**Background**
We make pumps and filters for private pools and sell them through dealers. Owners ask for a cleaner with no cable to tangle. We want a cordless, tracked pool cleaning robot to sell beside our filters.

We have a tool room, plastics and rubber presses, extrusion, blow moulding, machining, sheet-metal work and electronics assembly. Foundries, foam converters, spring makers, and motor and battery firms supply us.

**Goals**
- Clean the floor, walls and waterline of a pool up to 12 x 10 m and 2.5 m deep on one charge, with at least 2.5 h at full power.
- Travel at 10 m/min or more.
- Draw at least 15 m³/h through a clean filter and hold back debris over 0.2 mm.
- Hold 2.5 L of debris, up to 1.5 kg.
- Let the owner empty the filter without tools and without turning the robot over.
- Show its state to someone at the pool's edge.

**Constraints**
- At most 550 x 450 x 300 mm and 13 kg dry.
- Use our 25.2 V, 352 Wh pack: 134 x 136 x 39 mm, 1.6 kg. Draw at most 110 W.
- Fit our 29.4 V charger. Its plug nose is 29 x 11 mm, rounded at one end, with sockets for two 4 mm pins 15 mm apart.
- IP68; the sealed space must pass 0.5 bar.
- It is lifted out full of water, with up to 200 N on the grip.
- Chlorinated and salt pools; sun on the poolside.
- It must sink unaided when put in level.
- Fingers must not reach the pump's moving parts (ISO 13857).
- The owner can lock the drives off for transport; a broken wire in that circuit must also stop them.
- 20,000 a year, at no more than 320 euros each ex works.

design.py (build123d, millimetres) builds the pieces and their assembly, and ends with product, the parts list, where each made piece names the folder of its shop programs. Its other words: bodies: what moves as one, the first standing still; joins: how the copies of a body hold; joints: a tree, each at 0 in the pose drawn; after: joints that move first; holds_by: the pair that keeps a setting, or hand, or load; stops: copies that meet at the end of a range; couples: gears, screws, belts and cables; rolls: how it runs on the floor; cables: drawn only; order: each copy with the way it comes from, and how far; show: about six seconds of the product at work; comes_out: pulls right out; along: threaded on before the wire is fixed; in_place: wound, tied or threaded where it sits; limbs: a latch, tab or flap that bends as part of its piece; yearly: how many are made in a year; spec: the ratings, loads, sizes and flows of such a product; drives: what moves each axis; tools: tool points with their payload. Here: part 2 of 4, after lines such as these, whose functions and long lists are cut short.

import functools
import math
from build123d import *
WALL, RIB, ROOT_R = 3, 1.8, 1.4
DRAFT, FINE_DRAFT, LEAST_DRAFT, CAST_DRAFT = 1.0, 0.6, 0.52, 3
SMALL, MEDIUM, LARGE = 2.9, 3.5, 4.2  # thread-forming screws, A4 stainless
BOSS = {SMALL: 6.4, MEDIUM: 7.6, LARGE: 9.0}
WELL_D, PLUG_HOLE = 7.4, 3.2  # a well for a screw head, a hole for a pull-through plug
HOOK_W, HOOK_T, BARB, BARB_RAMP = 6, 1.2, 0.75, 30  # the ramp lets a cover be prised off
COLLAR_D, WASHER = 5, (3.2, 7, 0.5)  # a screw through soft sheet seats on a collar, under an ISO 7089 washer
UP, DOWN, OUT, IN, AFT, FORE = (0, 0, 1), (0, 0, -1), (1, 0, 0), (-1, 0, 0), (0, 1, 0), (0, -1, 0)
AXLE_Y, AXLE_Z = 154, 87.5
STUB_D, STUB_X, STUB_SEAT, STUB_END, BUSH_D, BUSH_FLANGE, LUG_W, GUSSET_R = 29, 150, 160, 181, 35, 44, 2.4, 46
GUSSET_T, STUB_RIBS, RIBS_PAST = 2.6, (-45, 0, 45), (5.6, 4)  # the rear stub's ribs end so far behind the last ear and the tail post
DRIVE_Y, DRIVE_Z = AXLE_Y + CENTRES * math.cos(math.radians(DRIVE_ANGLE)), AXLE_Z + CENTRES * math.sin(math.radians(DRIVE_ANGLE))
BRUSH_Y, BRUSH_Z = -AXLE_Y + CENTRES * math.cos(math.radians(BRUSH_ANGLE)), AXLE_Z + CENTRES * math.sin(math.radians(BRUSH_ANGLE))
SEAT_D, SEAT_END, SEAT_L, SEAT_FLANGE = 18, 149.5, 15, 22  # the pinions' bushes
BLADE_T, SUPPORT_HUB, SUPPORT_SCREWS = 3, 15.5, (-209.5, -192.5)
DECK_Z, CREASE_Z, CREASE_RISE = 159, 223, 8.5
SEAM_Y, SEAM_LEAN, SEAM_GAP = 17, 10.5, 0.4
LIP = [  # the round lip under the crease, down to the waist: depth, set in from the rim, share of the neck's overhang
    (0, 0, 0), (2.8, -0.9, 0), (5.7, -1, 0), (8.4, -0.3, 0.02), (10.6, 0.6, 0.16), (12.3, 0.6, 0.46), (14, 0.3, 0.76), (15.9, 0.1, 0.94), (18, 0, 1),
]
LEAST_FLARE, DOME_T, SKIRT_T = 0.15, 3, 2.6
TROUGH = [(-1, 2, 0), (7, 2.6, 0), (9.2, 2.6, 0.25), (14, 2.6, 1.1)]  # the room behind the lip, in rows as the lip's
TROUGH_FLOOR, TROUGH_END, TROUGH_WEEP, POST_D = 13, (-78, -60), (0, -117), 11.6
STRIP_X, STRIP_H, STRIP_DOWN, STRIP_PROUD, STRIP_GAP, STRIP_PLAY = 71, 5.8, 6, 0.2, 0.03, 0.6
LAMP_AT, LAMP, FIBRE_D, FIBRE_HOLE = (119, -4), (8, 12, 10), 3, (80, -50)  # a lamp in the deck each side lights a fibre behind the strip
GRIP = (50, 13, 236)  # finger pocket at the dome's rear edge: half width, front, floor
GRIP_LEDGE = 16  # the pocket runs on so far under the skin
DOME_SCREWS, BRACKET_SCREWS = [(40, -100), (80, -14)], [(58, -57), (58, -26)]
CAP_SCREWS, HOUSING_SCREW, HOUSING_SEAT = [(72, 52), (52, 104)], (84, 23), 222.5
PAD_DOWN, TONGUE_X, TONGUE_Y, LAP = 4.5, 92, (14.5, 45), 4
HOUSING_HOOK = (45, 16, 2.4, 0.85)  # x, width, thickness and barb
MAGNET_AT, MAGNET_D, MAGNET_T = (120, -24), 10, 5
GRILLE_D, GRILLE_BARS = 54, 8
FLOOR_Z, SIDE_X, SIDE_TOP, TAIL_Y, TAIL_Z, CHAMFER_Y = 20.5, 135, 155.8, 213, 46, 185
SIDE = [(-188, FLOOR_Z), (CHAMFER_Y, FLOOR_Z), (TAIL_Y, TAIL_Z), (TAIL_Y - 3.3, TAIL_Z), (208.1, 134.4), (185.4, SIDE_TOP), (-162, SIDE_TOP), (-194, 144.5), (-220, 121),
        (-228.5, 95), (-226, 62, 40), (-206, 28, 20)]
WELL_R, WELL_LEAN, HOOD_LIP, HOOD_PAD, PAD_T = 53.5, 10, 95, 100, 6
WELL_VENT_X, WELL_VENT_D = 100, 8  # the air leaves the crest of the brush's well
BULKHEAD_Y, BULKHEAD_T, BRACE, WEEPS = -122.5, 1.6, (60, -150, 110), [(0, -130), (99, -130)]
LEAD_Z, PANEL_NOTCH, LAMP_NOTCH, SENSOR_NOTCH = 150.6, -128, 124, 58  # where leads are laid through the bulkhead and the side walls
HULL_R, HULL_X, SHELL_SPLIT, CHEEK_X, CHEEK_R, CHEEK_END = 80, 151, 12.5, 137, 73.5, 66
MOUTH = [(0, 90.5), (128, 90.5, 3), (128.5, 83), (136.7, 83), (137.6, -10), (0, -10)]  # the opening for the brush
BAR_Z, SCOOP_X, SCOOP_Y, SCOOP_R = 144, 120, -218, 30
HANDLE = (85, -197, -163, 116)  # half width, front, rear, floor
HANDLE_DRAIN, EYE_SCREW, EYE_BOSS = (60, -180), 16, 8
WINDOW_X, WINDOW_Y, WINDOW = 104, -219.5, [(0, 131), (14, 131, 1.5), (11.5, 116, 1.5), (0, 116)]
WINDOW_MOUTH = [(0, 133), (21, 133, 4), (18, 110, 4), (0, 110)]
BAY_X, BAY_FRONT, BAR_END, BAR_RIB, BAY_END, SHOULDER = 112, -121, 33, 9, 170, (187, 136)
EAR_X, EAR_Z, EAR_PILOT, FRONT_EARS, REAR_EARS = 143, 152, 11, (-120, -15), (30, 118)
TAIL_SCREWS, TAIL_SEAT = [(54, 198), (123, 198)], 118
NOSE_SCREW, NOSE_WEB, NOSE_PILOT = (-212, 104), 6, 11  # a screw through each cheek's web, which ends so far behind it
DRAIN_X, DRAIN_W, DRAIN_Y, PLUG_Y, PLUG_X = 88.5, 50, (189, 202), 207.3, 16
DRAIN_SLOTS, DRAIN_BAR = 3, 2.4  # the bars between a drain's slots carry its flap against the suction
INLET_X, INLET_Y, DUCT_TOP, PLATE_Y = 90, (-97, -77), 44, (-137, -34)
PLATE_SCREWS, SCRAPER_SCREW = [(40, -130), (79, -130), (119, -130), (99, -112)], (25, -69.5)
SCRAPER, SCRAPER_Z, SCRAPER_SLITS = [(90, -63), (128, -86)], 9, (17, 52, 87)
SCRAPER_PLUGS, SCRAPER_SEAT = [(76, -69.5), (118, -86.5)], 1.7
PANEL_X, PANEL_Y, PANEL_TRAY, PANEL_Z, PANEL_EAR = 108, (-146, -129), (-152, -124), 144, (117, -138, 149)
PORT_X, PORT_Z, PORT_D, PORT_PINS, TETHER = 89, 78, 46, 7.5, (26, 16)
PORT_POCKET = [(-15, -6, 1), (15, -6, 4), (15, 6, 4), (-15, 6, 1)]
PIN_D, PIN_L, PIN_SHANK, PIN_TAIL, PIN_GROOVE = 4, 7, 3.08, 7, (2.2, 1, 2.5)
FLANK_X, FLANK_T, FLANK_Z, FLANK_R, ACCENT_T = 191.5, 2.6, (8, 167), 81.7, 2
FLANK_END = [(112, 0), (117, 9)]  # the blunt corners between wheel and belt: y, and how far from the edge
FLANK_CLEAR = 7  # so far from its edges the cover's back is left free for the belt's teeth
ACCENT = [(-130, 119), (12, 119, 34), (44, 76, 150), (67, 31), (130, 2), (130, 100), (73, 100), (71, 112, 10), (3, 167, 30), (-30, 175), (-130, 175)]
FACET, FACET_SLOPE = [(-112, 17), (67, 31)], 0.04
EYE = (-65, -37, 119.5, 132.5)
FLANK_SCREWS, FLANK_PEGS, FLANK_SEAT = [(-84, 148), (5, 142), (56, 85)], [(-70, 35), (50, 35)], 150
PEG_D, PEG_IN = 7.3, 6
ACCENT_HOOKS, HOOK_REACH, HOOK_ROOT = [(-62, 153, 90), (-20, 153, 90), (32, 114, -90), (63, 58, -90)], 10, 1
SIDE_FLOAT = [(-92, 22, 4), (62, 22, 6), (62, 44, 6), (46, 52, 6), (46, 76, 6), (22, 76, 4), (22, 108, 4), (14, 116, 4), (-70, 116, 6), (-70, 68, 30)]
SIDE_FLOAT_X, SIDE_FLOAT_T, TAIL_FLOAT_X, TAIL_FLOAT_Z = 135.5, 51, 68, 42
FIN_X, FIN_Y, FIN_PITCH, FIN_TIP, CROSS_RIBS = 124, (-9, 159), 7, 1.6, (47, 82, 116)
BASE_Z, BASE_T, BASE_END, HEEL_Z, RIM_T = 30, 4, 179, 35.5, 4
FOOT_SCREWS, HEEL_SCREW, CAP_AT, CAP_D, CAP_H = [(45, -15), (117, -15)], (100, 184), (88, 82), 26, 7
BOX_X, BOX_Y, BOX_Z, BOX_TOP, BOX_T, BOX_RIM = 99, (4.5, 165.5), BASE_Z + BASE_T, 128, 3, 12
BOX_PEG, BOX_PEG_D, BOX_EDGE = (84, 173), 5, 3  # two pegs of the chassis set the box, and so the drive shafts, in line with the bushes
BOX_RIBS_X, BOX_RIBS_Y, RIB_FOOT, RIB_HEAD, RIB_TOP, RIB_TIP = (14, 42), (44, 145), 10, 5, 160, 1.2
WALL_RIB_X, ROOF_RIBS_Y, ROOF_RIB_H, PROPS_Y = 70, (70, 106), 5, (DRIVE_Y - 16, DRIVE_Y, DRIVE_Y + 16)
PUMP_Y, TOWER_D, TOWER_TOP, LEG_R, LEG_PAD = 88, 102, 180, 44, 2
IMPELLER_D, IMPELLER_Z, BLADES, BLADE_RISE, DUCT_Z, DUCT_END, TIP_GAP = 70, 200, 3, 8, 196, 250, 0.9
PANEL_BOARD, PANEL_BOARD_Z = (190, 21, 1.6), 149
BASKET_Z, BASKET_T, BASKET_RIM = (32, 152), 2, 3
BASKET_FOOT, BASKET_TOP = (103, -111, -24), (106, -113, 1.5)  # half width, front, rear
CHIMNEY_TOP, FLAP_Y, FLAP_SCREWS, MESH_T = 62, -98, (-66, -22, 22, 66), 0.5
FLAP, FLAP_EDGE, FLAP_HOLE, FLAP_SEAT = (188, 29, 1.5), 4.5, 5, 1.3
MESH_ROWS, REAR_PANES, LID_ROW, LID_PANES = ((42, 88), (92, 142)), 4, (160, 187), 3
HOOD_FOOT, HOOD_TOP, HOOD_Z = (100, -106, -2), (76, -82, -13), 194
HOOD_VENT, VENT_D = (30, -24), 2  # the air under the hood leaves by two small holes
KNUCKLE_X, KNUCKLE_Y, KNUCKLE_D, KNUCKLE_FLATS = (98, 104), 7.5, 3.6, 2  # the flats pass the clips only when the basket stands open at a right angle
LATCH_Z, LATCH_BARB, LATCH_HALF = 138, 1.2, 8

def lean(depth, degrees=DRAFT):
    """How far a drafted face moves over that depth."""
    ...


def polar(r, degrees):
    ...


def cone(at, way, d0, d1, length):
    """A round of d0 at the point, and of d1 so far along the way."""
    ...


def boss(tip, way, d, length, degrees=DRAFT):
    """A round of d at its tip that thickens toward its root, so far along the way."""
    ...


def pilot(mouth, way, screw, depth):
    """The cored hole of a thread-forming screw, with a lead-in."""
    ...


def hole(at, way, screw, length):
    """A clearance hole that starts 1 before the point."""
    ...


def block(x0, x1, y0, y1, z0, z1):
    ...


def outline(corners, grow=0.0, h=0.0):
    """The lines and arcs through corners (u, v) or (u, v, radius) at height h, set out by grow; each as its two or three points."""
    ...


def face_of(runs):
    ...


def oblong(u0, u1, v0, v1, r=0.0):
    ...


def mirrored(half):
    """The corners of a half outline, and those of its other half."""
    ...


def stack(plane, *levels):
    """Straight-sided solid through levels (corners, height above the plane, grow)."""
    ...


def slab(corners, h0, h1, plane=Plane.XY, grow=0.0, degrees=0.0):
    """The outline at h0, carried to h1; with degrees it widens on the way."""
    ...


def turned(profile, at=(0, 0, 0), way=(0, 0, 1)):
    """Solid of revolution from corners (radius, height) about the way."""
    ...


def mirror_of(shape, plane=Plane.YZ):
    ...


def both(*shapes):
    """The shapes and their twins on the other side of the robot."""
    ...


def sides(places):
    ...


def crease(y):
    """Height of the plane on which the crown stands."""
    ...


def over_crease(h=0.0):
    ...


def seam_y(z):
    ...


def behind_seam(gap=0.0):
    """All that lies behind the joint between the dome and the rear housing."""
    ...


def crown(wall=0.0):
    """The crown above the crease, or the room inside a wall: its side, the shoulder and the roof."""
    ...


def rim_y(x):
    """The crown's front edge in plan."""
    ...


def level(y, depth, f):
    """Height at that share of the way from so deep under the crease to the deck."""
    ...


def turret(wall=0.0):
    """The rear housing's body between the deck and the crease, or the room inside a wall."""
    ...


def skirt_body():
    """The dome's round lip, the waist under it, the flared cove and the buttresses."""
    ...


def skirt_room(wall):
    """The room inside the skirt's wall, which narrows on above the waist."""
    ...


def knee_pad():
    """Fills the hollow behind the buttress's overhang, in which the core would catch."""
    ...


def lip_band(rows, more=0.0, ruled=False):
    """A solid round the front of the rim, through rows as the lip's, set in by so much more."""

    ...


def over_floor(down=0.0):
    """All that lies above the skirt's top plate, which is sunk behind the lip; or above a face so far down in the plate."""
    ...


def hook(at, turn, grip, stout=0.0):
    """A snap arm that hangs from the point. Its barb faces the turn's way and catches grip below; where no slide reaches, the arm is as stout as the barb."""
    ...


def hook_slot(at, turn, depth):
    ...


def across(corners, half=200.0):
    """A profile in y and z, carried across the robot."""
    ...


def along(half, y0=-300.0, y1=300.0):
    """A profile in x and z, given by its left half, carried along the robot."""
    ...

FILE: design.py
def brush_well(grow=0.0):
    r, (c, s) = WELL_R + grow, polar(1, WELL_LEAN)
    top = (BRUSH_Y + r * c, BRUSH_Z + r * s)
    mouth = across([top, (top[0] + top[1] * s / c, 0), (-300, 0), (-300, HOOD_LIP), (BRUSH_Y - 30, HOOD_LIP - 2), (BRUSH_Y, BRUSH_Z)])
    return cone((-200, BRUSH_Y, BRUSH_Z), OUT, 2 * r, 2 * r, 400).fuse(mouth)


def tub_room(wall):
    """All that lies above the floor, the hood and the rear chamfer, behind a wall."""
    rise = (TAIL_Z - FLOOR_Z) / (TAIL_Y - CHAMFER_Y)
    set_in = wall * math.hypot(1, rise) / rise
    profile = [(-300, HOOD_LIP), (BRUSH_Y, HOOD_LIP), (BRUSH_Y, FLOOR_Z + wall), (CHAMFER_Y - set_in + wall / rise, FLOOR_Z + wall), (TAIL_Y - set_in, TAIL_Z),
               (300, TAIL_Z), (300, 300), (-300, 300)]
    return across(profile, 199).cut(brush_well(wall))


def wall_rib(start, reach, head, high):
    """A rib that stands so high on a side wall. It runs from start to reach at its foot, and to head at its top."""
    foot, top = GUSSET_T / 2, GUSSET_T / 2 - lean(high, FINE_DRAFT)
    return stack(Plane.XY, (oblong(start, reach, -foot, foot), 0, 0), (oblong(start + lean(high), head, -top, top), high, 0))


def axle_stub(y):
    """The stub on which a wheel's bush is keyed, with the boss for its screw; four gussets take the weight and the belt's pull."""
    root, bore = SIDE_X - 1, STUB_D / 2 - WALL
    length, place = STUB_END - root, Plane.YZ.offset(root) * Pos(y, AXLE_Z)
    tube = turned([(bore - lean(length, FINE_DRAFT), 0), (STUB_D / 2 + lean(length, FINE_DRAFT), 0), (STUB_D / 2, length - 0.6),
                   (STUB_D / 2 - 0.6, length), (bore, length)])
    webs = [Rot(0, 0, 45 + 90 * k) * slab(oblong(3, bore + 1, -0.6, 0.6), STUB_SEAT - root - 1, 0, degrees=FINE_DRAFT) for k in range(4)]
    rib = lambda reach, high: wall_rib(bore + 1, reach, BUSH_FLANGE / 2 - 1, high)
    key, gusset = rib(BUSH_FLANGE / 2 - 0.8, STUB_X - root + 1.5), rib(GUSSET_R, STUB_X - root)
    lugs = [*(Rot(0, 0, 45 + 90 * k) * gusset for k in range(4)), *(Rot(0, 0, 180 * k) * key for k in range(2))]
    stub = tube.fuse(boss((0, 0, STUB_SEAT - root), DOWN, BOSS[LARGE], STUB_SEAT - root, FINE_DRAFT), *webs, *lugs)
    return place * stub.cut(block(-STUB_D, STUB_D, -LUG_W / 2 - 0.2, LUG_W / 2 + 0.2, length - 2.3, length + 1))


def stub_ribs():
    """No hood backs the wall at the rear stub, so ribs lead the belt's pull to the tail post, and to an upright between ear and floor."""
    root, start, top = SIDE_X - 1, STUB_D / 2 - 1, EAR_Z - WALL / 2
    high, upright, end = STUB_X - root, REAR_EARS[-1] + RIBS_PAST[0], TAIL_SCREWS[-1][1] + RIBS_PAST[1]
    ribs = [Pos(upright, top) * Rot(0, 0, -90) * wall_rib(0, top - FLOOR_Z, top - FLOOR_Z - high, high)]
    for angle in STUB_RIBS:
        fore, aft = (run / math.cos(math.radians(angle)) for run in (AXLE_Y - upright, end - AXLE_Y))
        place = Pos(AXLE_Y, AXLE_Z) * Rot(0, 0, angle)
        ribs += [place * wall_rib(start, aft, aft - high, high), place * Rot(0, 0, 180) * wall_rib(start, fore, fore, high)]
    return [Plane.YZ.offset(root) * rib for rib in ribs]


def post_tie():
    """The web that joins the outer tail post to the side wall."""
    x, y = TAIL_SCREWS[-1]
    return slab(oblong(x, SIDE_X - 2, y - BULKHEAD_T / 2, y + BULKHEAD_T / 2), TAIL_SEAT, FLOOR_Z, degrees=LEAST_DRAFT) & tub_room(1)


def web_x(z):
    """The drafted inner face of a cheek's web."""
    return CHEEK_X - 1 - lean(z - AXLE_Z, LEAST_DRAFT)


def nose_boss():
    """Lies on the hood and reaches through the wall, as a pad that the cheek's web rides onto."""
    (y, z), r = NOSE_SCREW, BOSS[MEDIUM] / 2
    saddle = [(y - r - 0.2, z - r), (y + r + 0.2, z - r), (y + r, z + r, r - 0.1), (y - r, z + r, r - 0.1)]
    inside = slab(saddle, CHEEK_X - 1 - NOSE_PILOT - RIB, SIDE_X - 0.5, Plane.YZ) & tub_room(1.2)
    pad = boss((CHEEK_X - 1, y, z), IN, 2 * r, 1.5, 45) & along([(web_x(h), h) for h in (AXLE_Z, SIDE_TOP)])
    return inside.fuse(pad)


def shell_ear(y):
    """A ledge outside the wall, through which a screw rises into a shell."""
    end, under = EAR_X + 6, EAR_Z - 3
    ledge = slab([(SIDE_X - 1, under - lean(EAR_X - SIDE_X + 1, LEAST_DRAFT)), (end, under + lean(6, LEAST_DRAFT)), (end, EAR_Z), (SIDE_X - 1, EAR_Z)], -y - 7, -y + 7,
                 Plane.XZ)
    gussets = [stack(Plane.YZ, (oblong(y + v - 0.9, y + v + 0.9, under - 12, under + 1), SIDE_X - 1, 0),
                     (oblong(y + v - 0.7, y + v + 0.7, under - 0.5, under + 0.8), end - 1, 0)) for v in (-5.8, 5.8)]
    return ledge.fuse(*gussets).cut(hole((EAR_X, y, under), UP, MEDIUM, 3))


def inlet_slot():
    return oblong(-INLET_X, INLET_X, *INLET_Y, 6)


def plain_holes(z):
    """The nose's weep holes and those for the scraper's plugs, through a wall that stands on z."""
    return [cone((x, y, z - 1), UP, PLUG_HOLE, PLUG_HOLE, WALL + 2) for x, y in sides([*WEEPS, *SCRAPER_PLUGS])]


def between_walls():
    """The room between the side walls: that of the tub widens upward, that of the brush well downward."""
    floor, inside = FLOOR_Z + WALL, SIDE_X - WALL - 0.7
    return along([(inside, floor, ROOT_R), (inside + lean(200, LEAST_DRAFT), floor + 200)]), along([(inside + lean(110, LEAST_DRAFT), 0), (inside, 110)])


def bulkhead():
    """Parts the open nose from the room that the pump sucks on, so that the water comes by way of the filter. Two braces tie it to the hood."""
    (x, front, top), root = BRACE, FLOOR_Z + 1
    floor, foot = FLOOR_Z + WALL, BULKHEAD_T / 2 + lean(SIDE_TOP - FLOOR_Z - WALL, LEAST_DRAFT)
    section = [(BULKHEAD_T / 2, SIDE_TOP), (foot, floor, ROOT_R), (foot + 2, floor), (foot + 2, root)]
    wall = across([(BULKHEAD_Y + v, *rest) for v, *rest in mirrored(section)], SIDE_X - 1)
    brace = slab(oblong(x - BULKHEAD_T / 2, x + BULKHEAD_T / 2, front, BULKHEAD_Y - 0.5), top, root, degrees=LEAST_DRAFT) & tub_room(1.2)
    return wall.fuse(*both(brace))


def well_root():
    """The round in the corner where the brush well's back stands on the floor."""
    floor, (c, s) = FLOOR_Z + WALL, polar(1, WELL_LEAN)
    y = BRUSH_Y + (WELL_R + WALL + (BRUSH_Z - floor) * s) / c
    return across([(y - 2 * s, floor + 2 * c), (y, floor, ROOT_R), (y + 2, floor), (y + 2, floor - 1), (y - 2, floor - 1)], SIDE_X - 1)


def notch(at, turn, d):
    """A way for a lead of that diameter along x, open upward."""
    return Pos(*at, LEAD_Z) * Rot(0, 0, turn) * slab([(-d / 2 - 0.2, -2.4), (d / 2 + 0.2, -2.4), (d / 2 + 0.4, 9), (-d / 2 - 0.4, 9)], -5, 5, Plane.YZ)


def drain_slots():
    pitch = (DRAIN_W + DRAIN_BAR) / DRAIN_SLOTS
    slot = slab(oblong(0, pitch - DRAIN_BAR, *DRAIN_Y, 2), FLOOR_Z, TAIL_Z)
    return [Pos(DRAIN_X - DRAIN_W / 2 + k * pitch, 0, 0) * slot for k in range(DRAIN_SLOTS)]


def make_chassis():
    floor, root, (tub, well) = FLOOR_Z + WALL, SIDE_X - 1, between_walls()
    peg = BOX_Z + RIM_T + 3 - floor
    axles, pinions = (-AXLE_Y, AXLE_Y), ((DRIVE_Y, DRIVE_Z), (BRUSH_Y, BRUSH_Z))
    plate_screws, heels, posts = sides([*PLATE_SCREWS, SCRAPER_SCREW]), sides([HEEL_SCREW]), sides(TAIL_SCREWS)
    seat = [(0, 0), (SEAT_D / 2 + 0.5, 0), (SEAT_D / 2, 0.5), (SEAT_D / 2 - lean(19.5, LEAST_DRAFT), 20), (0, 20)]
    with BuildPart() as chassis:
        # the tub, with the brush's well under its nose
        add(across(SIDE, SIDE_X))
        add([tub_room(WALL) & tub, brush_well() & well], mode=Mode.SUBTRACT)
        add([bulkhead(), well_root()])
        # outside the walls: axle stubs, ears and pads for the shells, seats of the pinions, bosses of the side covers
        add(both(*[axle_stub(y) for y in axles], *[shell_ear(y) for y in (*FRONT_EARS, *REAR_EARS)]))
        add(both(*stub_ribs(), nose_boss()))
        add(both(*[boss((SEAT_END, *at), IN, SEAT_D + 2 * WALL - 0.4, SEAT_END - root, FINE_DRAFT) for at in pinions]))
        add(both(*[boss((FLANK_SEAT, *at), IN, BOSS[MEDIUM], FLANK_SEAT - root) for at in FLANK_SCREWS],
                 *[boss((FLANK_SEAT, *at), IN, PEG_D + 4.2, FLANK_SEAT - root) for at in FLANK_PEGS]))
        add(both(*[pilot((STUB_SEAT, y, AXLE_Z), IN, LARGE, STUB_SEAT - root) for y in axles],
                 pilot((CHEEK_X - 1, *NOSE_SCREW), IN, MEDIUM, NOSE_PILOT),
                 *[turned(seat, (SEAT_END, *at), IN) for at in pinions],
                 *[pilot((FLANK_SEAT, *at), IN, MEDIUM, FLANK_SEAT - SIDE_X) for at in FLANK_SCREWS],
                 *[cone((FLANK_SEAT, *at), IN, PEG_D + 0.5, PEG_D + 0.1, FLANK_SEAT - SIDE_X) for at in FLANK_PEGS],
                 *[block(SEAT_END - 2.3, SEAT_END + 1, y - SEAT_D, y + SEAT_D, z - LUG_W / 2 - 0.15, z + LUG_W / 2 + 0.15) for y, z in pinions]), mode=Mode.SUBTRACT)
        # inside: bosses for inlet plate, motor box and centre support, the box's pegs, and hollow posts under the rear shell
        add([*[boss((x, y, BASKET_Z[0] - 1), DOWN, BOSS[SMALL], 9) for x, y in plate_screws],
             *[boss((x, y, BASE_Z), DOWN, BOSS[MEDIUM], BASE_Z - FLOOR_Z - 1) for x, y in heels],
             *[turned([(0, 0), (BOX_PEG_D / 2 + 0.2, 0), (BOX_PEG_D / 2, peg - 2.5), (BOX_PEG_D / 2 - 1, peg), (0, peg)], (x, y, floor - 0.5)) for x, y in sides([BOX_PEG])],
             *[cone((0, y, HOOD_PAD), UP, 7, 7, PAD_T) for y in SUPPORT_SCREWS],
             *[boss((x, y, TAIL_SEAT), DOWN, WELL_D + 3.6, TAIL_SEAT - FLOOR_Z, LEAST_DRAFT) & tub_room(1) for x, y in posts]])
        add(both(post_tie()))
        add([*[pilot((x, y, FLOOR_Z), UP, SMALL, 9.3) for x, y in plate_screws],
             *[pilot((x, y, BASE_Z), DOWN, MEDIUM, 8) for x, y in heels],
             *[hole((x, y, FLOOR_Z), UP, 4, WALL) for x, y in sides(FOOT_SCREWS)],
             *[hole((0, y, HOOD_PAD), UP, SMALL, PAD_T) for y in SUPPORT_SCREWS],
             *[boss((x, y, TAIL_SEAT - WALL), DOWN, WELL_D, TAIL_SEAT, LEAST_DRAFT).fuse(hole((x, y, TAIL_SEAT - WALL), UP, MEDIUM, WALL)) for x, y in posts]],
            mode=Mode.SUBTRACT)
        # openings for the leads, the fins, the inlet duct, the scraper's plugs, the well's air and the drains
        add([*both(notch((SIDE_X - 1, SENSOR_NOTCH), 0, 3.5)), notch((PANEL_NOTCH, BULKHEAD_Y), 90, 4.5), *both(notch((LAMP_NOTCH, BULKHEAD_Y), 90, 3.2)),
             *plain_holes(FLOOR_Z),
             slab(oblong(-FIN_X, FIN_X, *FIN_Y, 18), FLOOR_Z - 1, floor + 1, grow=-0.15),
             slab(inlet_slot(), FLOOR_Z - 1, floor + 1, grow=WALL + 0.3),
             *both(boss((WELL_VENT_X, BRUSH_Y, BRUSH_Z + WELL_R - 1), UP, WELL_VENT_D, WALL + 2)),
             *both(*drain_slots()),
             *both(*[cone((DRAIN_X + v, PLUG_Y, FLOOR_Z), UP, PLUG_HOLE, PLUG_HOLE, 30) for v in (-PLUG_X, PLUG_X)])], mode=Mode.SUBTRACT)
    return chassis.part


def make_inlet_plate():
    slot, under = inlet_slot(), FLOOR_Z - WALL
    with BuildPart() as plate:
        add(slab(oblong(2 - SIDE_X, SIDE_X - 2, *PLATE_Y, 3), under, FLOOR_Z))
        add(slab(slot, FLOOR_Z, DUCT_TOP, grow=WALL, degrees=-FINE_DRAFT))
        add(stack(Plane.XY, (slot, under, 1), (slot, under + 1, 0.25), (slot, DUCT_TOP, 0)), mode=Mode.SUBTRACT)
        add([cone((x, y, under), DOWN, COLLAR_D, COLLAR_D, SCRAPER_SEAT) for x, y in sides([SCRAPER_SCREW])])
        add([*[hole((x, y, under - 1), UP, SMALL, WALL + 1) for x, y in sides([*PLATE_SCREWS, SCRAPER_SCREW])], *plain_holes(under)], mode=Mode.SUBTRACT)
    return plate.part


def make_scraper():
    """A soft blade behind the inlet, which steers debris into it. Plugs pulled through the floor hold its wings."""
    top, bulb = FLOOR_Z - WALL, FLOOR_Z + WALL
    plug = [(0, top), (1.55, top), (1.55, bulb), (2.1, bulb + 0.3), (2.1, bulb + 0.7), (0.9, bulb + 3.7), (0, bulb + 3.7)]
    edge = lambda wide: [*((-x, y) for x, y in reversed(SCRAPER)), *SCRAPER, *((x, y - wide) for x, y in reversed(SCRAPER)), *((-x, y - wide) for x, y in SCRAPER)]
    with BuildPart() as scraper:
        add([slab(edge(11.5), top - 2, top), slab(edge(2.4), SCRAPER_Z, top), *[turned(plug, (x, y, 0)) for x, y in sides(SCRAPER_PLUGS)]])
        add([block(x - 0.6, x + 0.6, -70, -60, 0, top - 2) for x, in sides([(x,) for x in SCRAPER_SLITS])], mode=Mode.SUBTRACT)
        add([cone((x, y, top - 2), UP, COLLAR_D, COLLAR_D, 2) for x, y in sides([SCRAPER_SCREW])], mode=Mode.SUBTRACT)
    return scraper.part


def chamfer_z(y):
    """Height of the chassis' rear chamfer."""
    return FLOOR_Z + (y - CHAMFER_Y) * (TAIL_Z - FLOOR_Z) / (TAIL_Y - CHAMFER_Y)


def make_drain_flap():
    """Suction holds it shut; two plugs are pulled through the chassis."""
    front, rear, bulb = DRAIN_Y[0] - 2, PLUG_Y + 3.2, chamfer_z(PLUG_Y + 2.2) + WALL + 1
    with BuildPart() as flap:
        add(across([(y, chamfer_z(y) - drop) for y, drop in ((front - 1, 0), (rear + 1, 0), (rear + 1, 2), (front - 1, 2))]) &
            slab(oblong(-DRAIN_W / 2 - 2, DRAIN_W / 2 + 2, front, rear, 6), 0, 60))
        add([turned([(0, chamfer_z(PLUG_Y) - 3), (1.55, chamfer_z(PLUG_Y) - 3), (1.55, bulb - 0.8), (2.1, bulb - 0.4), (2.1, bulb), (0.9, bulb + 3), (0, bulb + 3)],
                    (x, PLUG_Y, 0)) &
             across([(front, chamfer_z(front) - 1), (rear, chamfer_z(rear) - 1), (rear, 70), (front, 70)]) for x in (-PLUG_X, PLUG_X)])
    return flap.part


# ---------------------------------------------------------------- shells
def stadium(r):
    return oblong(-AXLE_Y - r, AXLE_Y + r, AXLE_Z - r, AXLE_Z + r, r - 0.01)


def hull(wall, *levels):
    """The tracks' outline less a wall, carried through levels (x, radius); the room opens toward the sides."""
    return stack(Plane.YZ, *((stadium(HULL_R), x, r - HULL_R - wall) for x, r in levels))


def rim_levels(wall):
    return [(CHEEK_X, HULL_R), (HULL_X + 1, HULL_R + 0.2)] if wall else [(HULL_X, HULL_R)]


def window_place(side):
    return Plane.XZ.location * Pos(side * WINDOW_X, 0, -WINDOW_Y)


def window_outline(half):
    return [c for c in mirrored(half) if c[0]]


@functools.cache
def nose(wall=0.0):
    """The front shell as a solid, or the room inside a wall."""
    half, front, rear, floor = HANDLE
    deck = slab([(-260, BAR_Z), (front, BAR_Z, 12), (rear - 2, DECK_Z, 30), (60, DECK_Z), (60, 200), (-260, 200)], -160, 160, Plane.YZ, grow=wall)
    scoop = deck & slab(oblong(-SCOOP_X, SCOOP_X, SCOOP_Y, 100, SCOOP_R), BAR_Z - 5, BAR_Z + 30, grow=wall * math.sqrt(2) - 5, degrees=45)
    plan = oblong(-half, half, front, rear, 13)
    pocket = stack(Plane.XY, (plan, floor - wall, 0.4 * wall - 6), (plan, floor + 4 - 0.4 * wall, wall - 2.2), (plan, 170, wall + 0.5))
    inner, outer = window_outline(WINDOW), window_outline(WINDOW_MOUTH)
    windows = [window_place(side) * stack(Plane.XY, (inner, -wall, 0.7 * wall), (outer, 14.5, 1.2 * wall)) for side in (1, -1)]
    levels = rim_levels(wall)
    solid = hull(wall, *((-x, r) for x, r in reversed(levels)), *levels) & block(-200, 200, -300, SHELL_SPLIT + 9 * bool(wall) - 0.2, 70 - wall, 200)
    return solid.cut(scoop).cut(pocket, *windows)


def cheek():
    """The strip that runs on round the front wheel, with its return."""
    (x0, _), (x1, r1) = rim_levels(WALL)
    inner = lambda x: (HULL_R - WALL + (r1 - HULL_R) * max(x - x0, 0) / (x1 - x0), x)
    start, back = MOUTH[1][0] - 1, CHEEK_X + WALL
    profile = [(HULL_R, start), (HULL_R, HULL_X), inner(HULL_X), inner(back), (CHEEK_R, back), (CHEEK_R, CHEEK_X - 1), inner(CHEEK_X - 1), inner(start)]
    return Plane.YZ * Pos(-AXLE_Y, AXLE_Z) * Rot(0, 0, 180) * Solid.revolve(Plane.XZ * face_of(outline(profile)), CHEEK_END, Axis.Z)


def cheek_web():
    """Ties the nose, and so the handle, to the chassis' side wall. It is a full wall thick only under the screw's head."""
    (y, z), top = NOSE_SCREW, AXLE_Z + HULL_R
    section = [(web_x(AXLE_Z), AXLE_Z), (web_x(AXLE_Z) + RIB, AXLE_Z), (web_x(top) + RIB, top), (web_x(top), top)]
    web = slab(section, -y - NOSE_WEB, 300, Plane.XZ) & nose(WALL / 2)
    return web.fuse(boss((web_x(z) + WALL, y, z), IN, BOSS[MEDIUM], WALL - 1, 30))


def hung(at, screw, room, reach=45):
    """A boss that hangs from a shell down to the point; room is the shell's solid at half its wall."""
    return boss(at, UP, BOSS[screw], reach, LEAST_DRAFT) & room


def make_front_shell():
    core, under, magnets, lamps = nose(WALL / 2), DECK_Z - WALL, sides([MAGNET_AT]), sides([LAMP_AT])
    ears, tray = sides([(EAR_X, y, EAR_Z) for y in FRONT_EARS]), sides([PANEL_EAR])
    eyes = sides([(WINDOW_X, WINDOW_Y + EYE_SCREW, WINDOW[0][1] + 1)])
    with BuildPart() as shell:
        # the skin, its cheeks, the mouth for the brush, and the cheeks' webs
        add(nose().cut(nose(WALL)))
        add(block(-200, 200, -300, 100, 0, AXLE_Z), mode=Mode.SUBTRACT)
        add(both(cheek()))
        add(along(MOUTH, -300, -170), mode=Mode.SUBTRACT)
        add(both(cheek_web().cut(hole((web_x(NOSE_SCREW[1]), *NOSE_SCREW), OUT, MEDIUM, WALL))))
        # bosses for the chassis, the sensors and the panel, and seats of the dome's magnets and of the lamps
        add([*[hung(at, MEDIUM, core) for at in ears], *[hung(at, SMALL, core) for at in (*eyes, *tray)],
             *[boss((x, y, under - MAGNET_T), UP, MAGNET_D + 3.6, MAGNET_T + 1) for x, y in magnets],
             *[boss((x, y, under - 3), UP, LAMP[0] + 4.4, 4) for x, y in lamps]])
        add([*[pilot(at, UP, MEDIUM, EAR_PILOT) for at in ears], *[pilot(at, UP, SMALL, 8.3) for at in (*eyes, *tray)],
             *[boss((x, y, DECK_Z - MAGNET_T - 0.1), UP, MAGNET_D + 0.1, MAGNET_T + 1, LEAST_DRAFT) for x, y in magnets],
             *[cone((x, y, under - 3), UP, LAMP[0] + 0.2, LAMP[0] + 0.1, 5).fuse(cone((x, y, DECK_Z - 1.2), UP, LAMP[2] + 0.2, LAMP[2] + 0.2, 2)) for x, y in lamps]],
            mode=Mode.SUBTRACT)
        # the basket's bay, the panel's and the sensors' windows, and drains of the handle
        add([slab(oblong(-BAY_X, BAY_X, BAY_FRONT, 60, 10), under - 1, DECK_Z + 1),
             slab(oblong(-PANEL_X, PANEL_X, *PANEL_Y, 4), under - 1, DECK_Z + 1, grow=0.15),
             *[window_place(side) * slab(window_outline(WINDOW), -8, 0) for side in (1, -1)],
             *[cone((x, y, HANDLE[3] - WALL - 1), UP, 4, 4, WALL + 2) for x, y in sides([HANDLE_DRAIN])]], mode=Mode.SUBTRACT)
    return shell.part


@functools.cache
def tail(wall=0.0):
    """The rear shell as a solid, or the room inside a wall."""
    profile = [(-20, 0), (TAIL_Y + lean(TAIL_Z), 0), (TAIL_Y - lean(SHOULDER[1] - TAIL_Z), SHOULDER[1], 6), (SHOULDER[0], DECK_Z, 6), (-20, DECK_Z)]
    middle = slab(profile, -SIDE_X - 5, SIDE_X + 5, Plane.YZ, grow=-wall)
    ramp = SCOOP_X + DECK_Z - BAR_Z
    flange = stack(Plane.YZ, *((stadium(HULL_R), x, r - HULL_R) for x, r in (
        (ramp - 1 + wall, 45), (ramp + wall, DECK_Z - AXLE_Z - 0.41 * wall), (ramp + AXLE_Z + HULL_R - DECK_Z + 0.41 * wall, HULL_R - wall),
        (HULL_X + bool(wall), HULL_R - 0.92 * wall))))
    return middle.fuse(*both(flange)) & block(-200, 200, SHELL_SPLIT + 0.2 - 9 * bool(wall), 300, TAIL_Z - 9 * bool(wall), 200)


def make_rear_shell():
    core, under = tail(WALL / 2), DECK_Z - WALL
    ears, feet = sides([(EAR_X, y, EAR_Z) for y in REAR_EARS]), [(x, y, TAIL_SEAT) for x, y in sides(TAIL_SCREWS)]
    posts, port = sides([HOUSING_SCREW]), (PORT_X, TAIL_Y, PORT_Z)
    with BuildPart() as shell:
        add(tail().cut(tail(WALL)))
        # bosses for the chassis
        add([hung(at, MEDIUM, core) for at in (*ears, *feet)])
        add([*[pilot(at, UP, MEDIUM, EAR_PILOT) for at in ears], *[pilot(at, UP, MEDIUM, 24) for at in feet]], mode=Mode.SUBTRACT)
        # hollow posts that carry the rear housing, on a bar with a rib under each
        add([cone((*at, HOUSING_SEAT), DOWN, BOSS[MEDIUM], 13, HOUSING_SEAT - under - 1) for at in posts])
        add(both(slab(oblong(BOX_RIBS_X[0] + 6, SIDE_X - 5, BAR_END - 0.5 - RIB, BAR_END - 0.5), under - BAR_RIB, under + 0.5, degrees=DRAFT)))
        add([pilot((*at, HOUSING_SEAT), DOWN, MEDIUM, 12).fuse(cone((*at, HOUSING_SEAT - 11.5), DOWN, 4, 9.4, HOUSING_SEAT - under - 10.5)) for at in posts],
            mode=Mode.SUBTRACT)
        # the charging port's pad and holes, and the pump's bay
        add(cone(port, FORE, PORT_D, PORT_D + 1, 1.5))
        add([cone(port, FORE, PORT_D - 7.8, PORT_D - 7.8, 5), cone((PORT_X + TETHER[0], TAIL_Y, PORT_Z + TETHER[1]), FORE, PLUG_HOLE, PLUG_HOLE, 5),
             slab(oblong(-BAY_X, BAY_X, BAR_END, BAY_END, 30), under - 1, DECK_Z + 1)], mode=Mode.SUBTRACT)
    return shell.part


def panel_tray():
    return oblong(-PANEL_X - 3, PANEL_X + 3, *PANEL_TRAY, 5)

def make_panel_lens():
    """The touch panel: a translucent tray, open below, whose top lies flush in the deck."""
    under, (ear_x, ear_y, ear_z), face = DECK_Z - WALL, PANEL_EAR, oblong(-PANEL_X, PANEL_X, *PANEL_Y, 4)
    with BuildPart() as lens:
        add([slab(face, under, DECK_Z), slab(panel_tray(), under, PANEL_Z, degrees=DRAFT)])
        add(slab(oblong(-ear_x - 4.5, ear_x + 4.5, ear_y - 5, ear_y + 5, 4), ear_z - WALL, ear_z))
        add([slab(face, under - 3, DECK_Z - 2, grow=-2), slab(panel_tray(), under - 2, PANEL_Z - 1, grow=-2, degrees=DRAFT)], mode=Mode.SUBTRACT)
        add([hole((x, ear_y, ear_z - WALL), UP, SMALL, WALL) for x in (ear_x, -ear_x)], mode=Mode.SUBTRACT)
        # ledges that the board lies against
        add([block(x - 0.8, x + 0.8, y, y + way * 3.5, PANEL_BOARD_Z + PANEL_BOARD[2], under - 1)
             for x in (-90, 0, 90) for y, way in zip((PANEL_TRAY[0] + 1, PANEL_TRAY[1] - 1), (1, -1))])
    return lens.part


def make_charge_socket():
    """z points out of the rear shell. The plug's pocket is keyed by its two round corners; behind it is a cup for potting."""
    with BuildPart() as socket:
        add(turned([(0, 0), (PORT_D / 2 - 6.2, 0), (PORT_D / 2 - 6, -16), (PORT_D / 2 - 4.3, -16), (PORT_D / 2 - 4, 0), (PORT_D / 2, 0), (PORT_D / 2, 2, 1), (0, 2)]))
        add(slab(oblong(-PORT_D / 2, PORT_D / 2, -7.6, 7.6), 1, -11, degrees=-DRAFT) & cone((0, 0, -20), UP, PORT_D - 10.5, PORT_D - 10.5, 30))
        add([slab(PORT_POCKET, 2, -8, degrees=-DRAFT), *[cone((x, 0, -12), UP, 3, 3, 5) for x in (-PORT_PINS, PORT_PINS)]], mode=Mode.SUBTRACT)
    return socket.part


def make_charge_pin():
    """The potting keys into the groove of its tail."""
    neck, start, end = PIN_GROOVE
    with BuildPart() as pin:
        add(turned([(0, -PIN_TAIL), (1.2, -PIN_TAIL), (PIN_SHANK / 2, 0.4 - PIN_TAIL), (PIN_SHANK / 2, 0), (PIN_D / 2, 0), (PIN_D / 2, PIN_L - 0.6),
                    (PIN_D / 2 - 0.6, PIN_L), (0, PIN_L)]))
        add(turned(oblong(neck / 2, PIN_D, start - PIN_TAIL, end - PIN_TAIL)), mode=Mode.SUBTRACT)
    return pin.part


def make_port_cover():
    """A soft plug with a loop to pull it by, on a tether whose end is pulled through the shell."""
    u, v = TETHER[0], -TETHER[1]
    strap = Rot(0, 0, math.degrees(math.atan2(v + 3, u - 14))) * slab(oblong(0, math.hypot(u - 14, v + 3) + 4, -4, 4, 3.9), 2, 3.6)
    loop = cone((0, -1.4, 3.5), AFT, 34, 34, 2.8).cut(cone((0, -2, 3.5), AFT, 24, 24, 4), block(-20, 20, -5, 5, -20, 3))
    with BuildPart() as cover:
        add([slab(oblong(-18, 18, -7.5, 7.5, 3), 2, 4), slab(PORT_POCKET, 2, -3, grow=0.15, degrees=-DRAFT), Pos(14, -3) * strap, loop])
        add(turned([(0, 3), (2.6, 3), (2.6, -0.7), (1.55, -0.7), (1.55, -WALL - 1), (2.2, -WALL - 1.2), (1, -WALL - 4.5), (0, -WALL - 4.5)], (u, v, 0)))
        add(slab(PORT_POCKET, 1.5, -4, grow=-2), mode=Mode.SUBTRACT)
    return cover.part


# ---------------------------------------------------------------- side covers
def flank(x0, x1, inset=0.0):
    """The space between the wheels and inside the belt, from x0 to x1."""
    (low, high), ((y0, _), (y1, cut)) = FLANK_Z, FLANK_END
    plan = mirrored([(y0, low), (y1 + 9, low + cut * 2.8), (y1 + 9, high - cut * 2.8), (y0, high)])
    degrees = FINE_DRAFT * (abs(x1 - x0) > 5)
    wheels = [cone((x0, y, AXLE_Z), OUT if x1 > x0 else IN, 2 * (FLANK_R + abs(inset)), 2 * (FLANK_R + abs(inset) + lean(x1 - x0, degrees)), abs(x1 - x0))
              for y in (-AXLE_Y, AXLE_Y)]
    return slab(plan, x0, x1, Plane.YZ, grow=-inset, degrees=-degrees).cut(*wheels)


def eye_screws():
    return [(y, (EYE[2] + EYE[3]) / 2) for y in (EYE[0] - 7, EYE[1] + 7)]


def make_left_side_cover():
    back, bed = FLANK_X - FLANK_T, FLANK_X - ACCENT_T
    under, (y0, z0), (y1, z1), peg = bed - FLANK_T, *FACET, FLANK_SEAT - PEG_IN
    facet_top = [(y, z0 + (y - y0) * (z1 - z0) / (y1 - y0)) for y in (-130, 130)]
    facet = stack(Plane.XZ, *(([(FLANK_X, z), (FLANK_X - FACET_SLOPE * z, 0), (FLANK_X + 1, 0), (FLANK_X + 1, z)], -y, 0) for y, z in facet_top))
    low, high = FLANK_Z[0] + FLANK_CLEAR, FLANK_Z[1] - FLANK_CLEAR
    ribs, between_teeth = [oblong(-98, 98, z, z + RIB) for z in (low, high - RIB)], block(0, 200, -200, 200, low, high)
    hooks = [Plane.YZ * Pos(y, z) * Rot(0, 0, turn) for y, z, turn in ACCENT_HOOKS]
    with BuildPart() as cover:
        # the plate, stepped in behind the accent, with a rib along each belt
        add([flank(back, FLANK_X), flank(under, bed) & slab(ACCENT, under, bed, Plane.YZ, grow=FLANK_T) & between_teeth])
        add([stack(Plane.YZ, (rib, back + 0.5, 0), (rib, under - 12, -0.2)) for rib in ribs])
        # screw wells, hollow pegs, the sensor's bosses, and sockets for the accent's hooks
        add([*[boss((FLANK_SEAT, *at), OUT, WELL_D + 3.6, bed - FLANK_SEAT - 0.5, FINE_DRAFT) for at in FLANK_SCREWS],
             *[boss((peg, *at), OUT, PEG_D, back - peg + 0.5, LEAST_DRAFT) for at in FLANK_PEGS],
             *[boss((under - EYE_BOSS, *at), OUT, BOSS[SMALL], EYE_BOSS + 1) for at in eye_screws()],
             *[place * slab(oblong(-3.7, 2.4, -4.8, 4.8), bed - HOOK_REACH, bed - 1, degrees=DRAFT) for place in hooks]])
        add([slab(ACCENT, bed, FLANK_X + 1, Plane.YZ, grow=0.15), facet, slab(ACCENT, under, bed, Plane.YZ, grow=0.15).cut(between_teeth)], mode=Mode.SUBTRACT)
        add([*[boss((FLANK_SEAT + WALL, *at), OUT, WELL_D, 40, FINE_DRAFT).fuse(hole((FLANK_SEAT, *at), OUT, MEDIUM, WALL)) for at in FLANK_SCREWS],
             *[cone((peg, *at), OUT, 4.8, 3.95, back - peg) for at in FLANK_PEGS],
             *[pilot((under - EYE_BOSS, *at), OUT, SMALL, EYE_BOSS + 1) for at in eye_screws()],
             *[place * hook_slot((0, 0, bed), 0, HOOK_REACH + 2).fuse(block(0, BARB + 0.2, -HOOK_W / 2 - 0.2, HOOK_W / 2 + 0.2, bed - HOOK_REACH + 2, bed + 1))
               for place in hooks],
             slab(oblong(*EYE, 1), under - 1, bed + 1, Plane.YZ, grow=0.2)], mode=Mode.SUBTRACT)
    return cover.part


def make_right_side_cover():
    with BuildPart() as cover:
        add(mirror_of(make_left_side_cover()))
    return cover.part


def make_left_accent():
    bed = FLANK_X - ACCENT_T
    with BuildPart() as accent:
        add(flank(bed, FLANK_X) & slab(ACCENT, bed, FLANK_X, Plane.YZ) & block(0, 200, -200, FLANK_END[0][0] - 2, 0, 200))
        add(block(bed - 1, FLANK_X + 1, EYE[0] - 0.15, EYE[1] + 0.15, EYE[2] - 3, EYE[3] + 0.15), mode=Mode.SUBTRACT)
        add([Plane.YZ * hook((y, z, bed), turn, HOOK_REACH, HOOK_ROOT) for y, z, turn in ACCENT_HOOKS])
    return accent.part


def make_right_accent():
    with BuildPart() as accent:
        add(mirror_of(make_left_accent()))
    return accent.part


def make_side_float():
    """Foam on the chassis' peg sockets, behind the side cover."""
    with BuildPart() as foam:
        add(slab(SIDE_FLOAT, 0, SIDE_FLOAT_T, Plane.YZ, degrees=-DRAFT))
        add([boss((0, *at), OUT, PEG_D + 5, SIDE_FLOAT_T, LEAST_DRAFT) for at in FLANK_PEGS], mode=Mode.SUBTRACT)
    return foam.part


def tail_float_front():
    """The tail float's front face in y and z: it lies against the motor box's ribs."""
    clear = BOX_Y[1] + 0.3
    return [(clear + RIB_FOOT, BOX_Z + 1), (clear + RIB_HEAD, BOX_TOP + ROOF_RIB_H), (BAY_END + 2, DECK_Z - WALL - 0.5)]


def make_tail_float():
    """Foam between the motor box and the chassis' posts, which offsets the weight of pack and motors."""
    (foot, head, top), (x, y), rear = tail_float_front(), TAIL_SCREWS[0], TAIL_Y - 6
    plan = [(-TAIL_FLOAT_X, head[0] - 1), (TAIL_FLOAT_X, head[0] - 1), (TAIL_FLOAT_X - 1, rear, 3), (1 - TAIL_FLOAT_X, rear, 3)]
    floor = across([(0, 0), (0, TAIL_FLOAT_Z - 2), (rear - 4, TAIL_FLOAT_Z), (rear + 1, chamfer_z(rear + 1) + 4.5), (rear + 1, 0)])
    with BuildPart() as foam:
        add(across([foot, (rear + 1, foot[1]), (rear + 1, SHOULDER[1] - 3), (SHOULDER[0] - 2, top[1] - 0.2), top, head]))
        add(slab(plan, 0, 200), mode=Mode.INTERSECT)
        add([floor, *both(slab([(x - 6.6, y - 7, 5), (x + 6.6, y - 7, 5), (x + 7, rear + 1), (x - 7, rear + 1)], 0, 200))], mode=Mode.SUBTRACT)
    return foam.part


# ---------------------------------------------------------------- canopy
def strip_prism(grow, short=0.0):
    """The light strip's room in the lip: it follows the rim, rises toward its round ends, and tapers toward its back."""

    def wire(back):
        r = STRIP_H / 2 + grow - back * lean(1, FINE_DRAFT)
        upper, lower = ([Vector(x, rim_y(x) + back, crease(rim_y(x)) - STRIP_DOWN + way * r) for x in (STRIP_X * k / 5 for k in range(-5, 6))] for way in (1, -1))
        ends = [Edge.make_three_point_arc(upper[k], (upper[k] + lower[k]) / 2 + Vector(way * (r - short), 0, 0), lower[k]) for k, way in ((0, -1), (-1, 1))]
        return Wire([Edge.make_spline(upper), ends[1], Edge.make_spline(lower), ends[0]])

    return Solid.make_loft([wire(-6), wire(12)], ruled=True)


def grip_pocket():
    """The room for the fingers, open behind."""
    half, front, floor = GRIP
    return slab(oblong(-half, half, floor, 320, 1.5), GRIP_LEDGE - front, -82, Plane.XZ, degrees=DRAFT)


def grip_mouth():
    """Where the pocket is open above; ahead of this the skin is the ledge by which the filter is lifted."""
    half, front, floor = GRIP
    return slab(oblong(-half - 1.6, half + 1.6, front, 100, 10), floor - 2, 330)


def grip_walls():
    half, front, floor = GRIP
    plan = oblong(-half - DOME_T, half + DOME_T, front - GRIP_LEDGE - DOME_T + 0.3, 80, 2)
    return slab(plan, floor - DOME_T - 0.2, 275, degrees=FINE_DRAFT).cut(grip_pocket())


def make_dome():
    with BuildPart() as dome:
        add(crown())
        add(crown(DOME_T).cut(grip_walls()), mode=Mode.SUBTRACT)
        add(grip_pocket() & grip_mouth(), mode=Mode.SUBTRACT)
        add([crown_boss(x, y, DOME_T) for x, y in sides(DOME_SCREWS)])
        add(behind_seam(), mode=Mode.SUBTRACT)
    return dome.part


def crown_boss(x, y, wall):
    """A screw boss from the crown's underside down to just below the crease."""
    foot, under = (x, y, crease(y) - 1), max(point.Z for point, _ in crown(wall).find_intersection_points(Axis((x, y, 200), UP)))
    return boss(foot, UP, BOSS[MEDIUM], 45, LEAST_DRAFT).cut(over_crease().cut(crown(wall / 2))).cut(pilot(foot, UP, MEDIUM, under - foot[2]))


def strip_face(back=0.0):
    """All that lies behind the strip's face, which stands a little proud of the lip."""
    return lip_band(LIP[:len(LIP) // 2 + 1], back - STRIP_PROUD)


def make_light_strip():
    """A diffuser, lit from end to end by the fibre behind it."""
    with BuildPart() as strip:
        add(strip_prism(0, STRIP_PLAY))
        add(strip_face(), mode=Mode.INTERSECT)
        add(lip_band([(0, SKIRT_T - 0.2, 0), (TROUGH_FLOOR, SKIRT_T, 0)]), mode=Mode.SUBTRACT)
    return strip.part


def turret_shell():
    """The turret, hollow and open below, with a plate on top."""
    return turret().cut(turret(WALL).cut(over_crease(-WALL)))


def turret_core():
    return turret(WALL / 2).cut(over_crease(-WALL / 2))


def screw_pad(x, y):
    """A level pad under the turret's slanted plate, and the holes for the screw and for the crown's boss."""
    seat = (x, y, crease(y) - PAD_DOWN)
    return cone(seat, UP, 8, 8, 3), hole(seat, UP, MEDIUM, 5).fuse(cone((x, y, crease(y) - 1), UP, 8, 8, 3))


def trough(more=0.0):
    """The room behind the lip, open upward, in which the light fibre lies; or so much more all round."""
    return lip_band(TROUGH, -more, ruled=True) & over_floor(more).cut(block(-200, 200, TROUGH_END[1] + 5, 200, 0, 400))


def skirt_core():
    return skirt_room(SKIRT_T / 2).cut(over_floor(WALL / 2))


def dome_post(x, y, d):
    """A hollow post's outside, or its well, from the trough's floor up to a front screw of the dome."""
    top = crease(y) - (1 if d > WELL_D else PAD_DOWN)
    return boss((x, y, top), DOWN, d, TROUGH_FLOOR + WALL + 3)


def make_dome_skirt():
    """Its top plate is shut, and laps over the rear housing's, so that the pump draws only through the filter."""
    posts, (pads, holes) = sides(DOME_SCREWS[:1]), zip(*[screw_pad(*at) for at in sides(DOME_SCREWS[1:])])
    hangers, magnets, (x, y), r = sides(BRACKET_SCREWS), sides([MAGNET_AT]), LAMP_AT, FIBRE_D / 2
    clip = slab(oblong(x - r - 1, x + r + 2, y - r - 1.6, y + r + 1.6, 1), DECK_Z + 0.3, DECK_Z + 40, degrees=LEAST_DRAFT) & skirt_room(SKIRT_T / 2)
    groove = slab(oblong(x - 9, x + r + 0.1, y - r - 0.1, y + r + 0.1, r - 0.2), DECK_Z + 40, DECK_Z, grow=-0.2, degrees=LEAST_DRAFT)
    lap = slab(oblong(-TONGUE_X - 3, TONGUE_X + 3, TONGUE_Y[0] - LAP, TONGUE_Y[0] + LAP, 2), 200, 250) & over_crease(-0.5).cut(over_crease(1.6))
    with BuildPart() as skirt:
        # the shell, hollow below, with the trough behind its lip and the slot for the strip
        add(skirt_body())
        add(skirt_room(SKIRT_T).cut(over_floor(WALL), *both(knee_pad())), mode=Mode.SUBTRACT)
        add(behind_seam(), mode=Mode.SUBTRACT)
        add(trough(), mode=Mode.SUBTRACT)
        add(strip_prism(STRIP_GAP), mode=Mode.SUBTRACT)
        # posts and pads under the dome, hangers of the filter's bracket, the lap, the fibre's clips and the magnets' seats
        add([*[dome_post(*at, POST_D) & over_floor(WALL / 2) for at in posts], *pads, *[hung((*at, HOOD_Z), SMALL, skirt_core()) for at in hangers], lap,
             *both(clip.cut(groove)), *[boss((*at, DECK_Z), UP, MAGNET_D + 3.6, 50, LEAST_DRAFT) & skirt_room(SKIRT_T / 2) for at in magnets]])
        add([*[dome_post(x, y, WELL_D).fuse(hole((x, y, crease(y) - PAD_DOWN), UP, MEDIUM, PAD_DOWN)) for x, y in posts], *holes,
             *[pilot((x, y, HOOD_Z), UP, SMALL, crease(y) - HOOD_Z - 1.5) for x, y in hangers],
             *[cone((*at, DECK_Z), UP, MAGNET_D + 0.2, MAGNET_D + 0.1, MAGNET_T).fuse(cone((*at, DECK_Z), UP, 8.6, 7.6, 50) & skirt_room(SKIRT_T)) for at in magnets]],
            mode=Mode.SUBTRACT)
        # holes for the fibre, the trough's weep, and the room for the housing's tongue
        add([*[cone((x, y, crease(y) - 5), UP, FIBRE_D + 0.3, FIBRE_D + 0.3, 7) for x, y in sides([FIBRE_HOLE])],
             cone((*TROUGH_WEEP, crease(TROUGH_WEEP[1]) - TROUGH_FLOOR - WALL - 1), UP, VENT_D, VENT_D, WALL + 2),
             slab(tongue_plan(), HOOD_Z, 240, grow=SEAM_GAP).cut(over_crease(0.1))], mode=Mode.SUBTRACT)
    return skirt.part


def tongue_plan():
    """The housing's top plate runs on under the dome, to its two screws."""
    return oblong(-TONGUE_X, TONGUE_X, *TONGUE_Y, 3)


def housing_hook():
    """Hangs from the rear wall and snaps under the edge of the pump's bay."""
    (x, wide, thick, barb), face, under = HOUSING_HOOK, BAY_END - 0.1, DECK_Z - WALL - 0.1
    plan = oblong(x - wide / 2, x + wide / 2, face - thick, face + barb)
    tip = [(face - thick, DECK_Z), (face - thick + 0.1, under - 4.5), (face - 0.3, under - 4.5), (face + barb, under - 1), (face + barb, under), (face, under), (face, DECK_Z)]
    width = slab(oblong(x - wide / 2, x + wide / 2, face - 9, face + 9), DECK_Z, under - 5, degrees=-LEAST_DRAFT)
    return (slab(plan, DECK_Z, DECK_Z + 30, degrees=LEAST_DRAFT) & turret(WALL / 2)).fuse(across(tip) & width)


def make_rear_housing():
    """Two screws hold it in front and two hooks behind; its top plate closes round the pump's duct."""
    (pads, holes), posts = zip(*[screw_pad(*at) for at in sides(CAP_SCREWS)]), sides([HOUSING_SCREW])
    around = 2 * (duct(WALL)[2][0] + SEAM_GAP)
    with BuildPart() as housing:
        add(turret_shell() & behind_seam(SEAM_GAP))
        add([slab(tongue_plan(), 200, 250) & over_crease(-WALL).cut(over_crease()), *pads, *[cone((x, y, HOUSING_SEAT), UP, 9, 9, 2.5) for x, y in posts],
             *both(housing_hook())])
        add([*holes, *[hole((x, y, HOUSING_SEAT), UP, MEDIUM, WALL).fuse(cone((x, y, HOUSING_SEAT + WALL), UP, WELL_D, WELL_D, 3)) for x, y in posts],
             cone((0, PUMP_Y, 215), UP, around, around, 40)], mode=Mode.SUBTRACT)
    return housing.part


def grip_lip_y():
    """The face of the rear cap's lip, which closes the finger pocket behind."""
    return seam_y(GRIP[2] + 18) + SEAM_GAP


def make_rear_cap():
    screws, pitch, mouth = sides(CAP_SCREWS), GRILLE_D / GRILLE_BARS, cone((0, PUMP_Y, 240), UP, GRILLE_D, GRILLE_D, 40)
    collar = turned([(GRILLE_D / 2 + WALL + more, z) for more, z in ((0.3, DUCT_END - 3), (1.6, DUCT_END - 3), (1.9, 270), (0, 270))], (0, PUMP_Y, 0))
    low, high, face = GRIP[2] - WALL, 270, grip_lip_y()
    lip = across([(face - 0.4, low), (face + 2.2, low), (face + 2.7, high), (face + 0.2, high)]) & slab(oblong(-GRIP[0] - 4, GRIP[0] + 4, 0, 99), low, high, degrees=FINE_DRAFT)
    with BuildPart() as cap:
        add(crown().cut(crown(WALL)) & behind_seam(SEAM_GAP))
        add([lip & crown(WALL / 2) & behind_seam(SEAM_GAP), collar & crown(WALL / 2), *[crown_boss(x, y, WALL) for x, y in screws]])
        add([mouth & block((k - GRILLE_BARS / 2) * pitch + 0.8, (k + 1 - GRILLE_BARS / 2) * pitch - 0.8, 0, 200, 200, 300) for k in range(GRILLE_BARS)], mode=Mode.SUBTRACT)
    return cap.part


# ---------------------------------------------------------------- filter
def tapered(foot, top, z0, z1, wall=0.0, r=9, past=0.0):
    """A box with round corners from foot (half width, front, rear) at z0 to top at z1, set in by a wall at its sides and its closed end z0."""
    way = math.copysign(1, z1 - z0)

    def level(z):
        half, front, rear = (a + (b - a) * (z - z0) / (z1 - z0) for a, b in zip(foot, top))
        return oblong(-half, half, front, rear, r), z, -wall

    return stack(Plane.XY, level(z0 + way * wall), level(z1 + way * past))


def basket_body(wall=0.0, past=0.0):
    """The basket's box, with the chimney over the inlet rising through its floor."""
    chimney = slab(inlet_slot(), BASKET_Z[0] - 1, CHIMNEY_TOP - BASKET_T + wall, grow=WALL + 0.4 + wall, degrees=-FINE_DRAFT)
    return tapered(BASKET_FOOT, BASKET_TOP, *BASKET_Z, wall, past=past).cut(chimney)


def basket_at(z):
    return [a + (b - a) * (z - BASKET_Z[0]) / (BASKET_Z[1] - BASKET_Z[0]) for a, b in zip(BASKET_FOOT, BASKET_TOP)]


def side_pane(z0, z1):
    return [(basket_at(z0)[1] + 14, z0), (basket_at(z0)[2] - 15, z0), (basket_at(z1)[2] - 15, z1), (basket_at(z1)[1] + 14, z1)]


def panes(half, count):
    """Windows side by side, with bars of 4 between them."""
    step = (2 * half + 4) / count
    return [(k * step - half, (k + 1) * step - half - 4) for k in range(count)]


def make_basket():
    top, (half, front, rear), (x0, x1), reach = BASKET_Z[1], BASKET_TOP, KNUCKLE_X, KNUCKLE_D
    clip = slab([(rear - 1, top - 4), (KNUCKLE_Y + reach, top - 4, 2), (KNUCKLE_Y + reach, top + reach), (KNUCKLE_Y - reach, top + reach), (KNUCKLE_Y - reach, top),
                 (rear - 1, top)], x0, x1, Plane.YZ)
    throat = block(x0 - 1, x1 + 1, KNUCKLE_Y - KNUCKLE_FLATS / 2 - 0.2, KNUCKLE_Y + KNUCKLE_FLATS / 2 + 0.2, top + 1, top + 5)
    eye = cone((x0 - 1, KNUCKLE_Y, top + 1), OUT, KNUCKLE_D + 0.2, KNUCKLE_D + 0.2, 9).fuse(throat)
    with BuildPart() as basket:
        # the box with its rim, two hinge clips behind and the latch's ribs in front
        add([basket_body(), slab(oblong(-half, half, front, rear, 9), top - BASKET_T, top, grow=BASKET_RIM), *both(clip)])
        add([slab(oblong(x - 0.8, x + 0.8, front - BASKET_RIM + 0.2, front + 1), LATCH_Z, top - 1, degrees=FINE_DRAFT) for x in (-6, -2, 2, 6)])
        add([basket_body(BASKET_T, 1), *both(eye)], mode=Mode.SUBTRACT)
        # the chimney's mouth, with bosses for its flap
        add([boss((x, FLAP_Y, CHIMNEY_TOP - 10), UP, BOSS[SMALL] - 0.6, 9) for x in FLAP_SCREWS])
        add([cone((x, FLAP_Y, CHIMNEY_TOP), UP, COLLAR_D, COLLAR_D, FLAP_SEAT) for x in FLAP_SCREWS])
        add([pilot((x, FLAP_Y, CHIMNEY_TOP + FLAP_SEAT), DOWN, SMALL, 9.8) for x in FLAP_SCREWS], mode=Mode.SUBTRACT)
        add(slab(oblong(-INLET_X, INLET_X, INLET_Y[0] + 4, INLET_Y[1], 6), CHIMNEY_TOP - 4, CHIMNEY_TOP + 1), mode=Mode.SUBTRACT)
        # windows for the mesh
        add(both(*[slab(side_pane(*row), BASKET_FOOT[0] - 3, half + 1, Plane.YZ) for row in MESH_ROWS]), mode=Mode.SUBTRACT)
        add([block(*pane, -40, 10, *row) for row in MESH_ROWS for pane in panes(BASKET_FOOT[0] - 14, REAR_PANES)], mode=Mode.SUBTRACT)
    return basket.part


def mesh_sheet(corners):
    with BuildPart() as mesh:
        with BuildSketch():
            Polygon(*corners, align=None)
        extrude(amount=MESH_T, dir=UP)
    return mesh.part


def mesh_outlines():
    """The side, rear and lid mesh, each a little larger than its windows."""
    low, high = MESH_ROWS[0][0] - 4, MESH_ROWS[1][1] + 4
    side = [(y + way * 4, z) for (y, z), way in zip(side_pane(low, high), (-1, 1, 1, -1))]
    rear, lid = oblong(10 - BASKET_FOOT[0], BASKET_FOOT[0] - 10, low - BASKET_Z[0], high + 3 - BASKET_Z[0]), oblong(10 - HOOD_TOP[0], HOOD_TOP[0] - 10, 4, 40)
    return {"side": side, "rear": [c[:2] for c in rear], "lid": [c[:2] for c in lid]}


def make_side_mesh():
    return mesh_sheet(mesh_outlines()["side"])


def make_rear_mesh():
    return mesh_sheet(mesh_outlines()["rear"])


def make_lid_mesh():
    return mesh_sheet(mesh_outlines()["lid"])


def make_inlet_flap():
    """Lifts with the flow, and falls shut so that debris stays in."""
    with BuildPart() as flap:
        with BuildSketch():
            with Locations((0, FLAP[1] / 2 - FLAP_EDGE)):
                RectangleRounded(*FLAP[:2], FLAP_EDGE)
            with Locations(*[(x, 0) for x in FLAP_SCREWS]):
                Circle(FLAP_HOLE / 2, mode=Mode.SUBTRACT)
        extrude(amount=FLAP[2])
    return flap.part


def hood_body(wall=0.0, past=0.0):
    return tapered(HOOD_TOP, HOOD_FOOT, HOOD_Z, BASKET_Z[1], wall, past=past)


def latch_y():
    return BASKET_TOP[1] - BASKET_RIM - 0.2
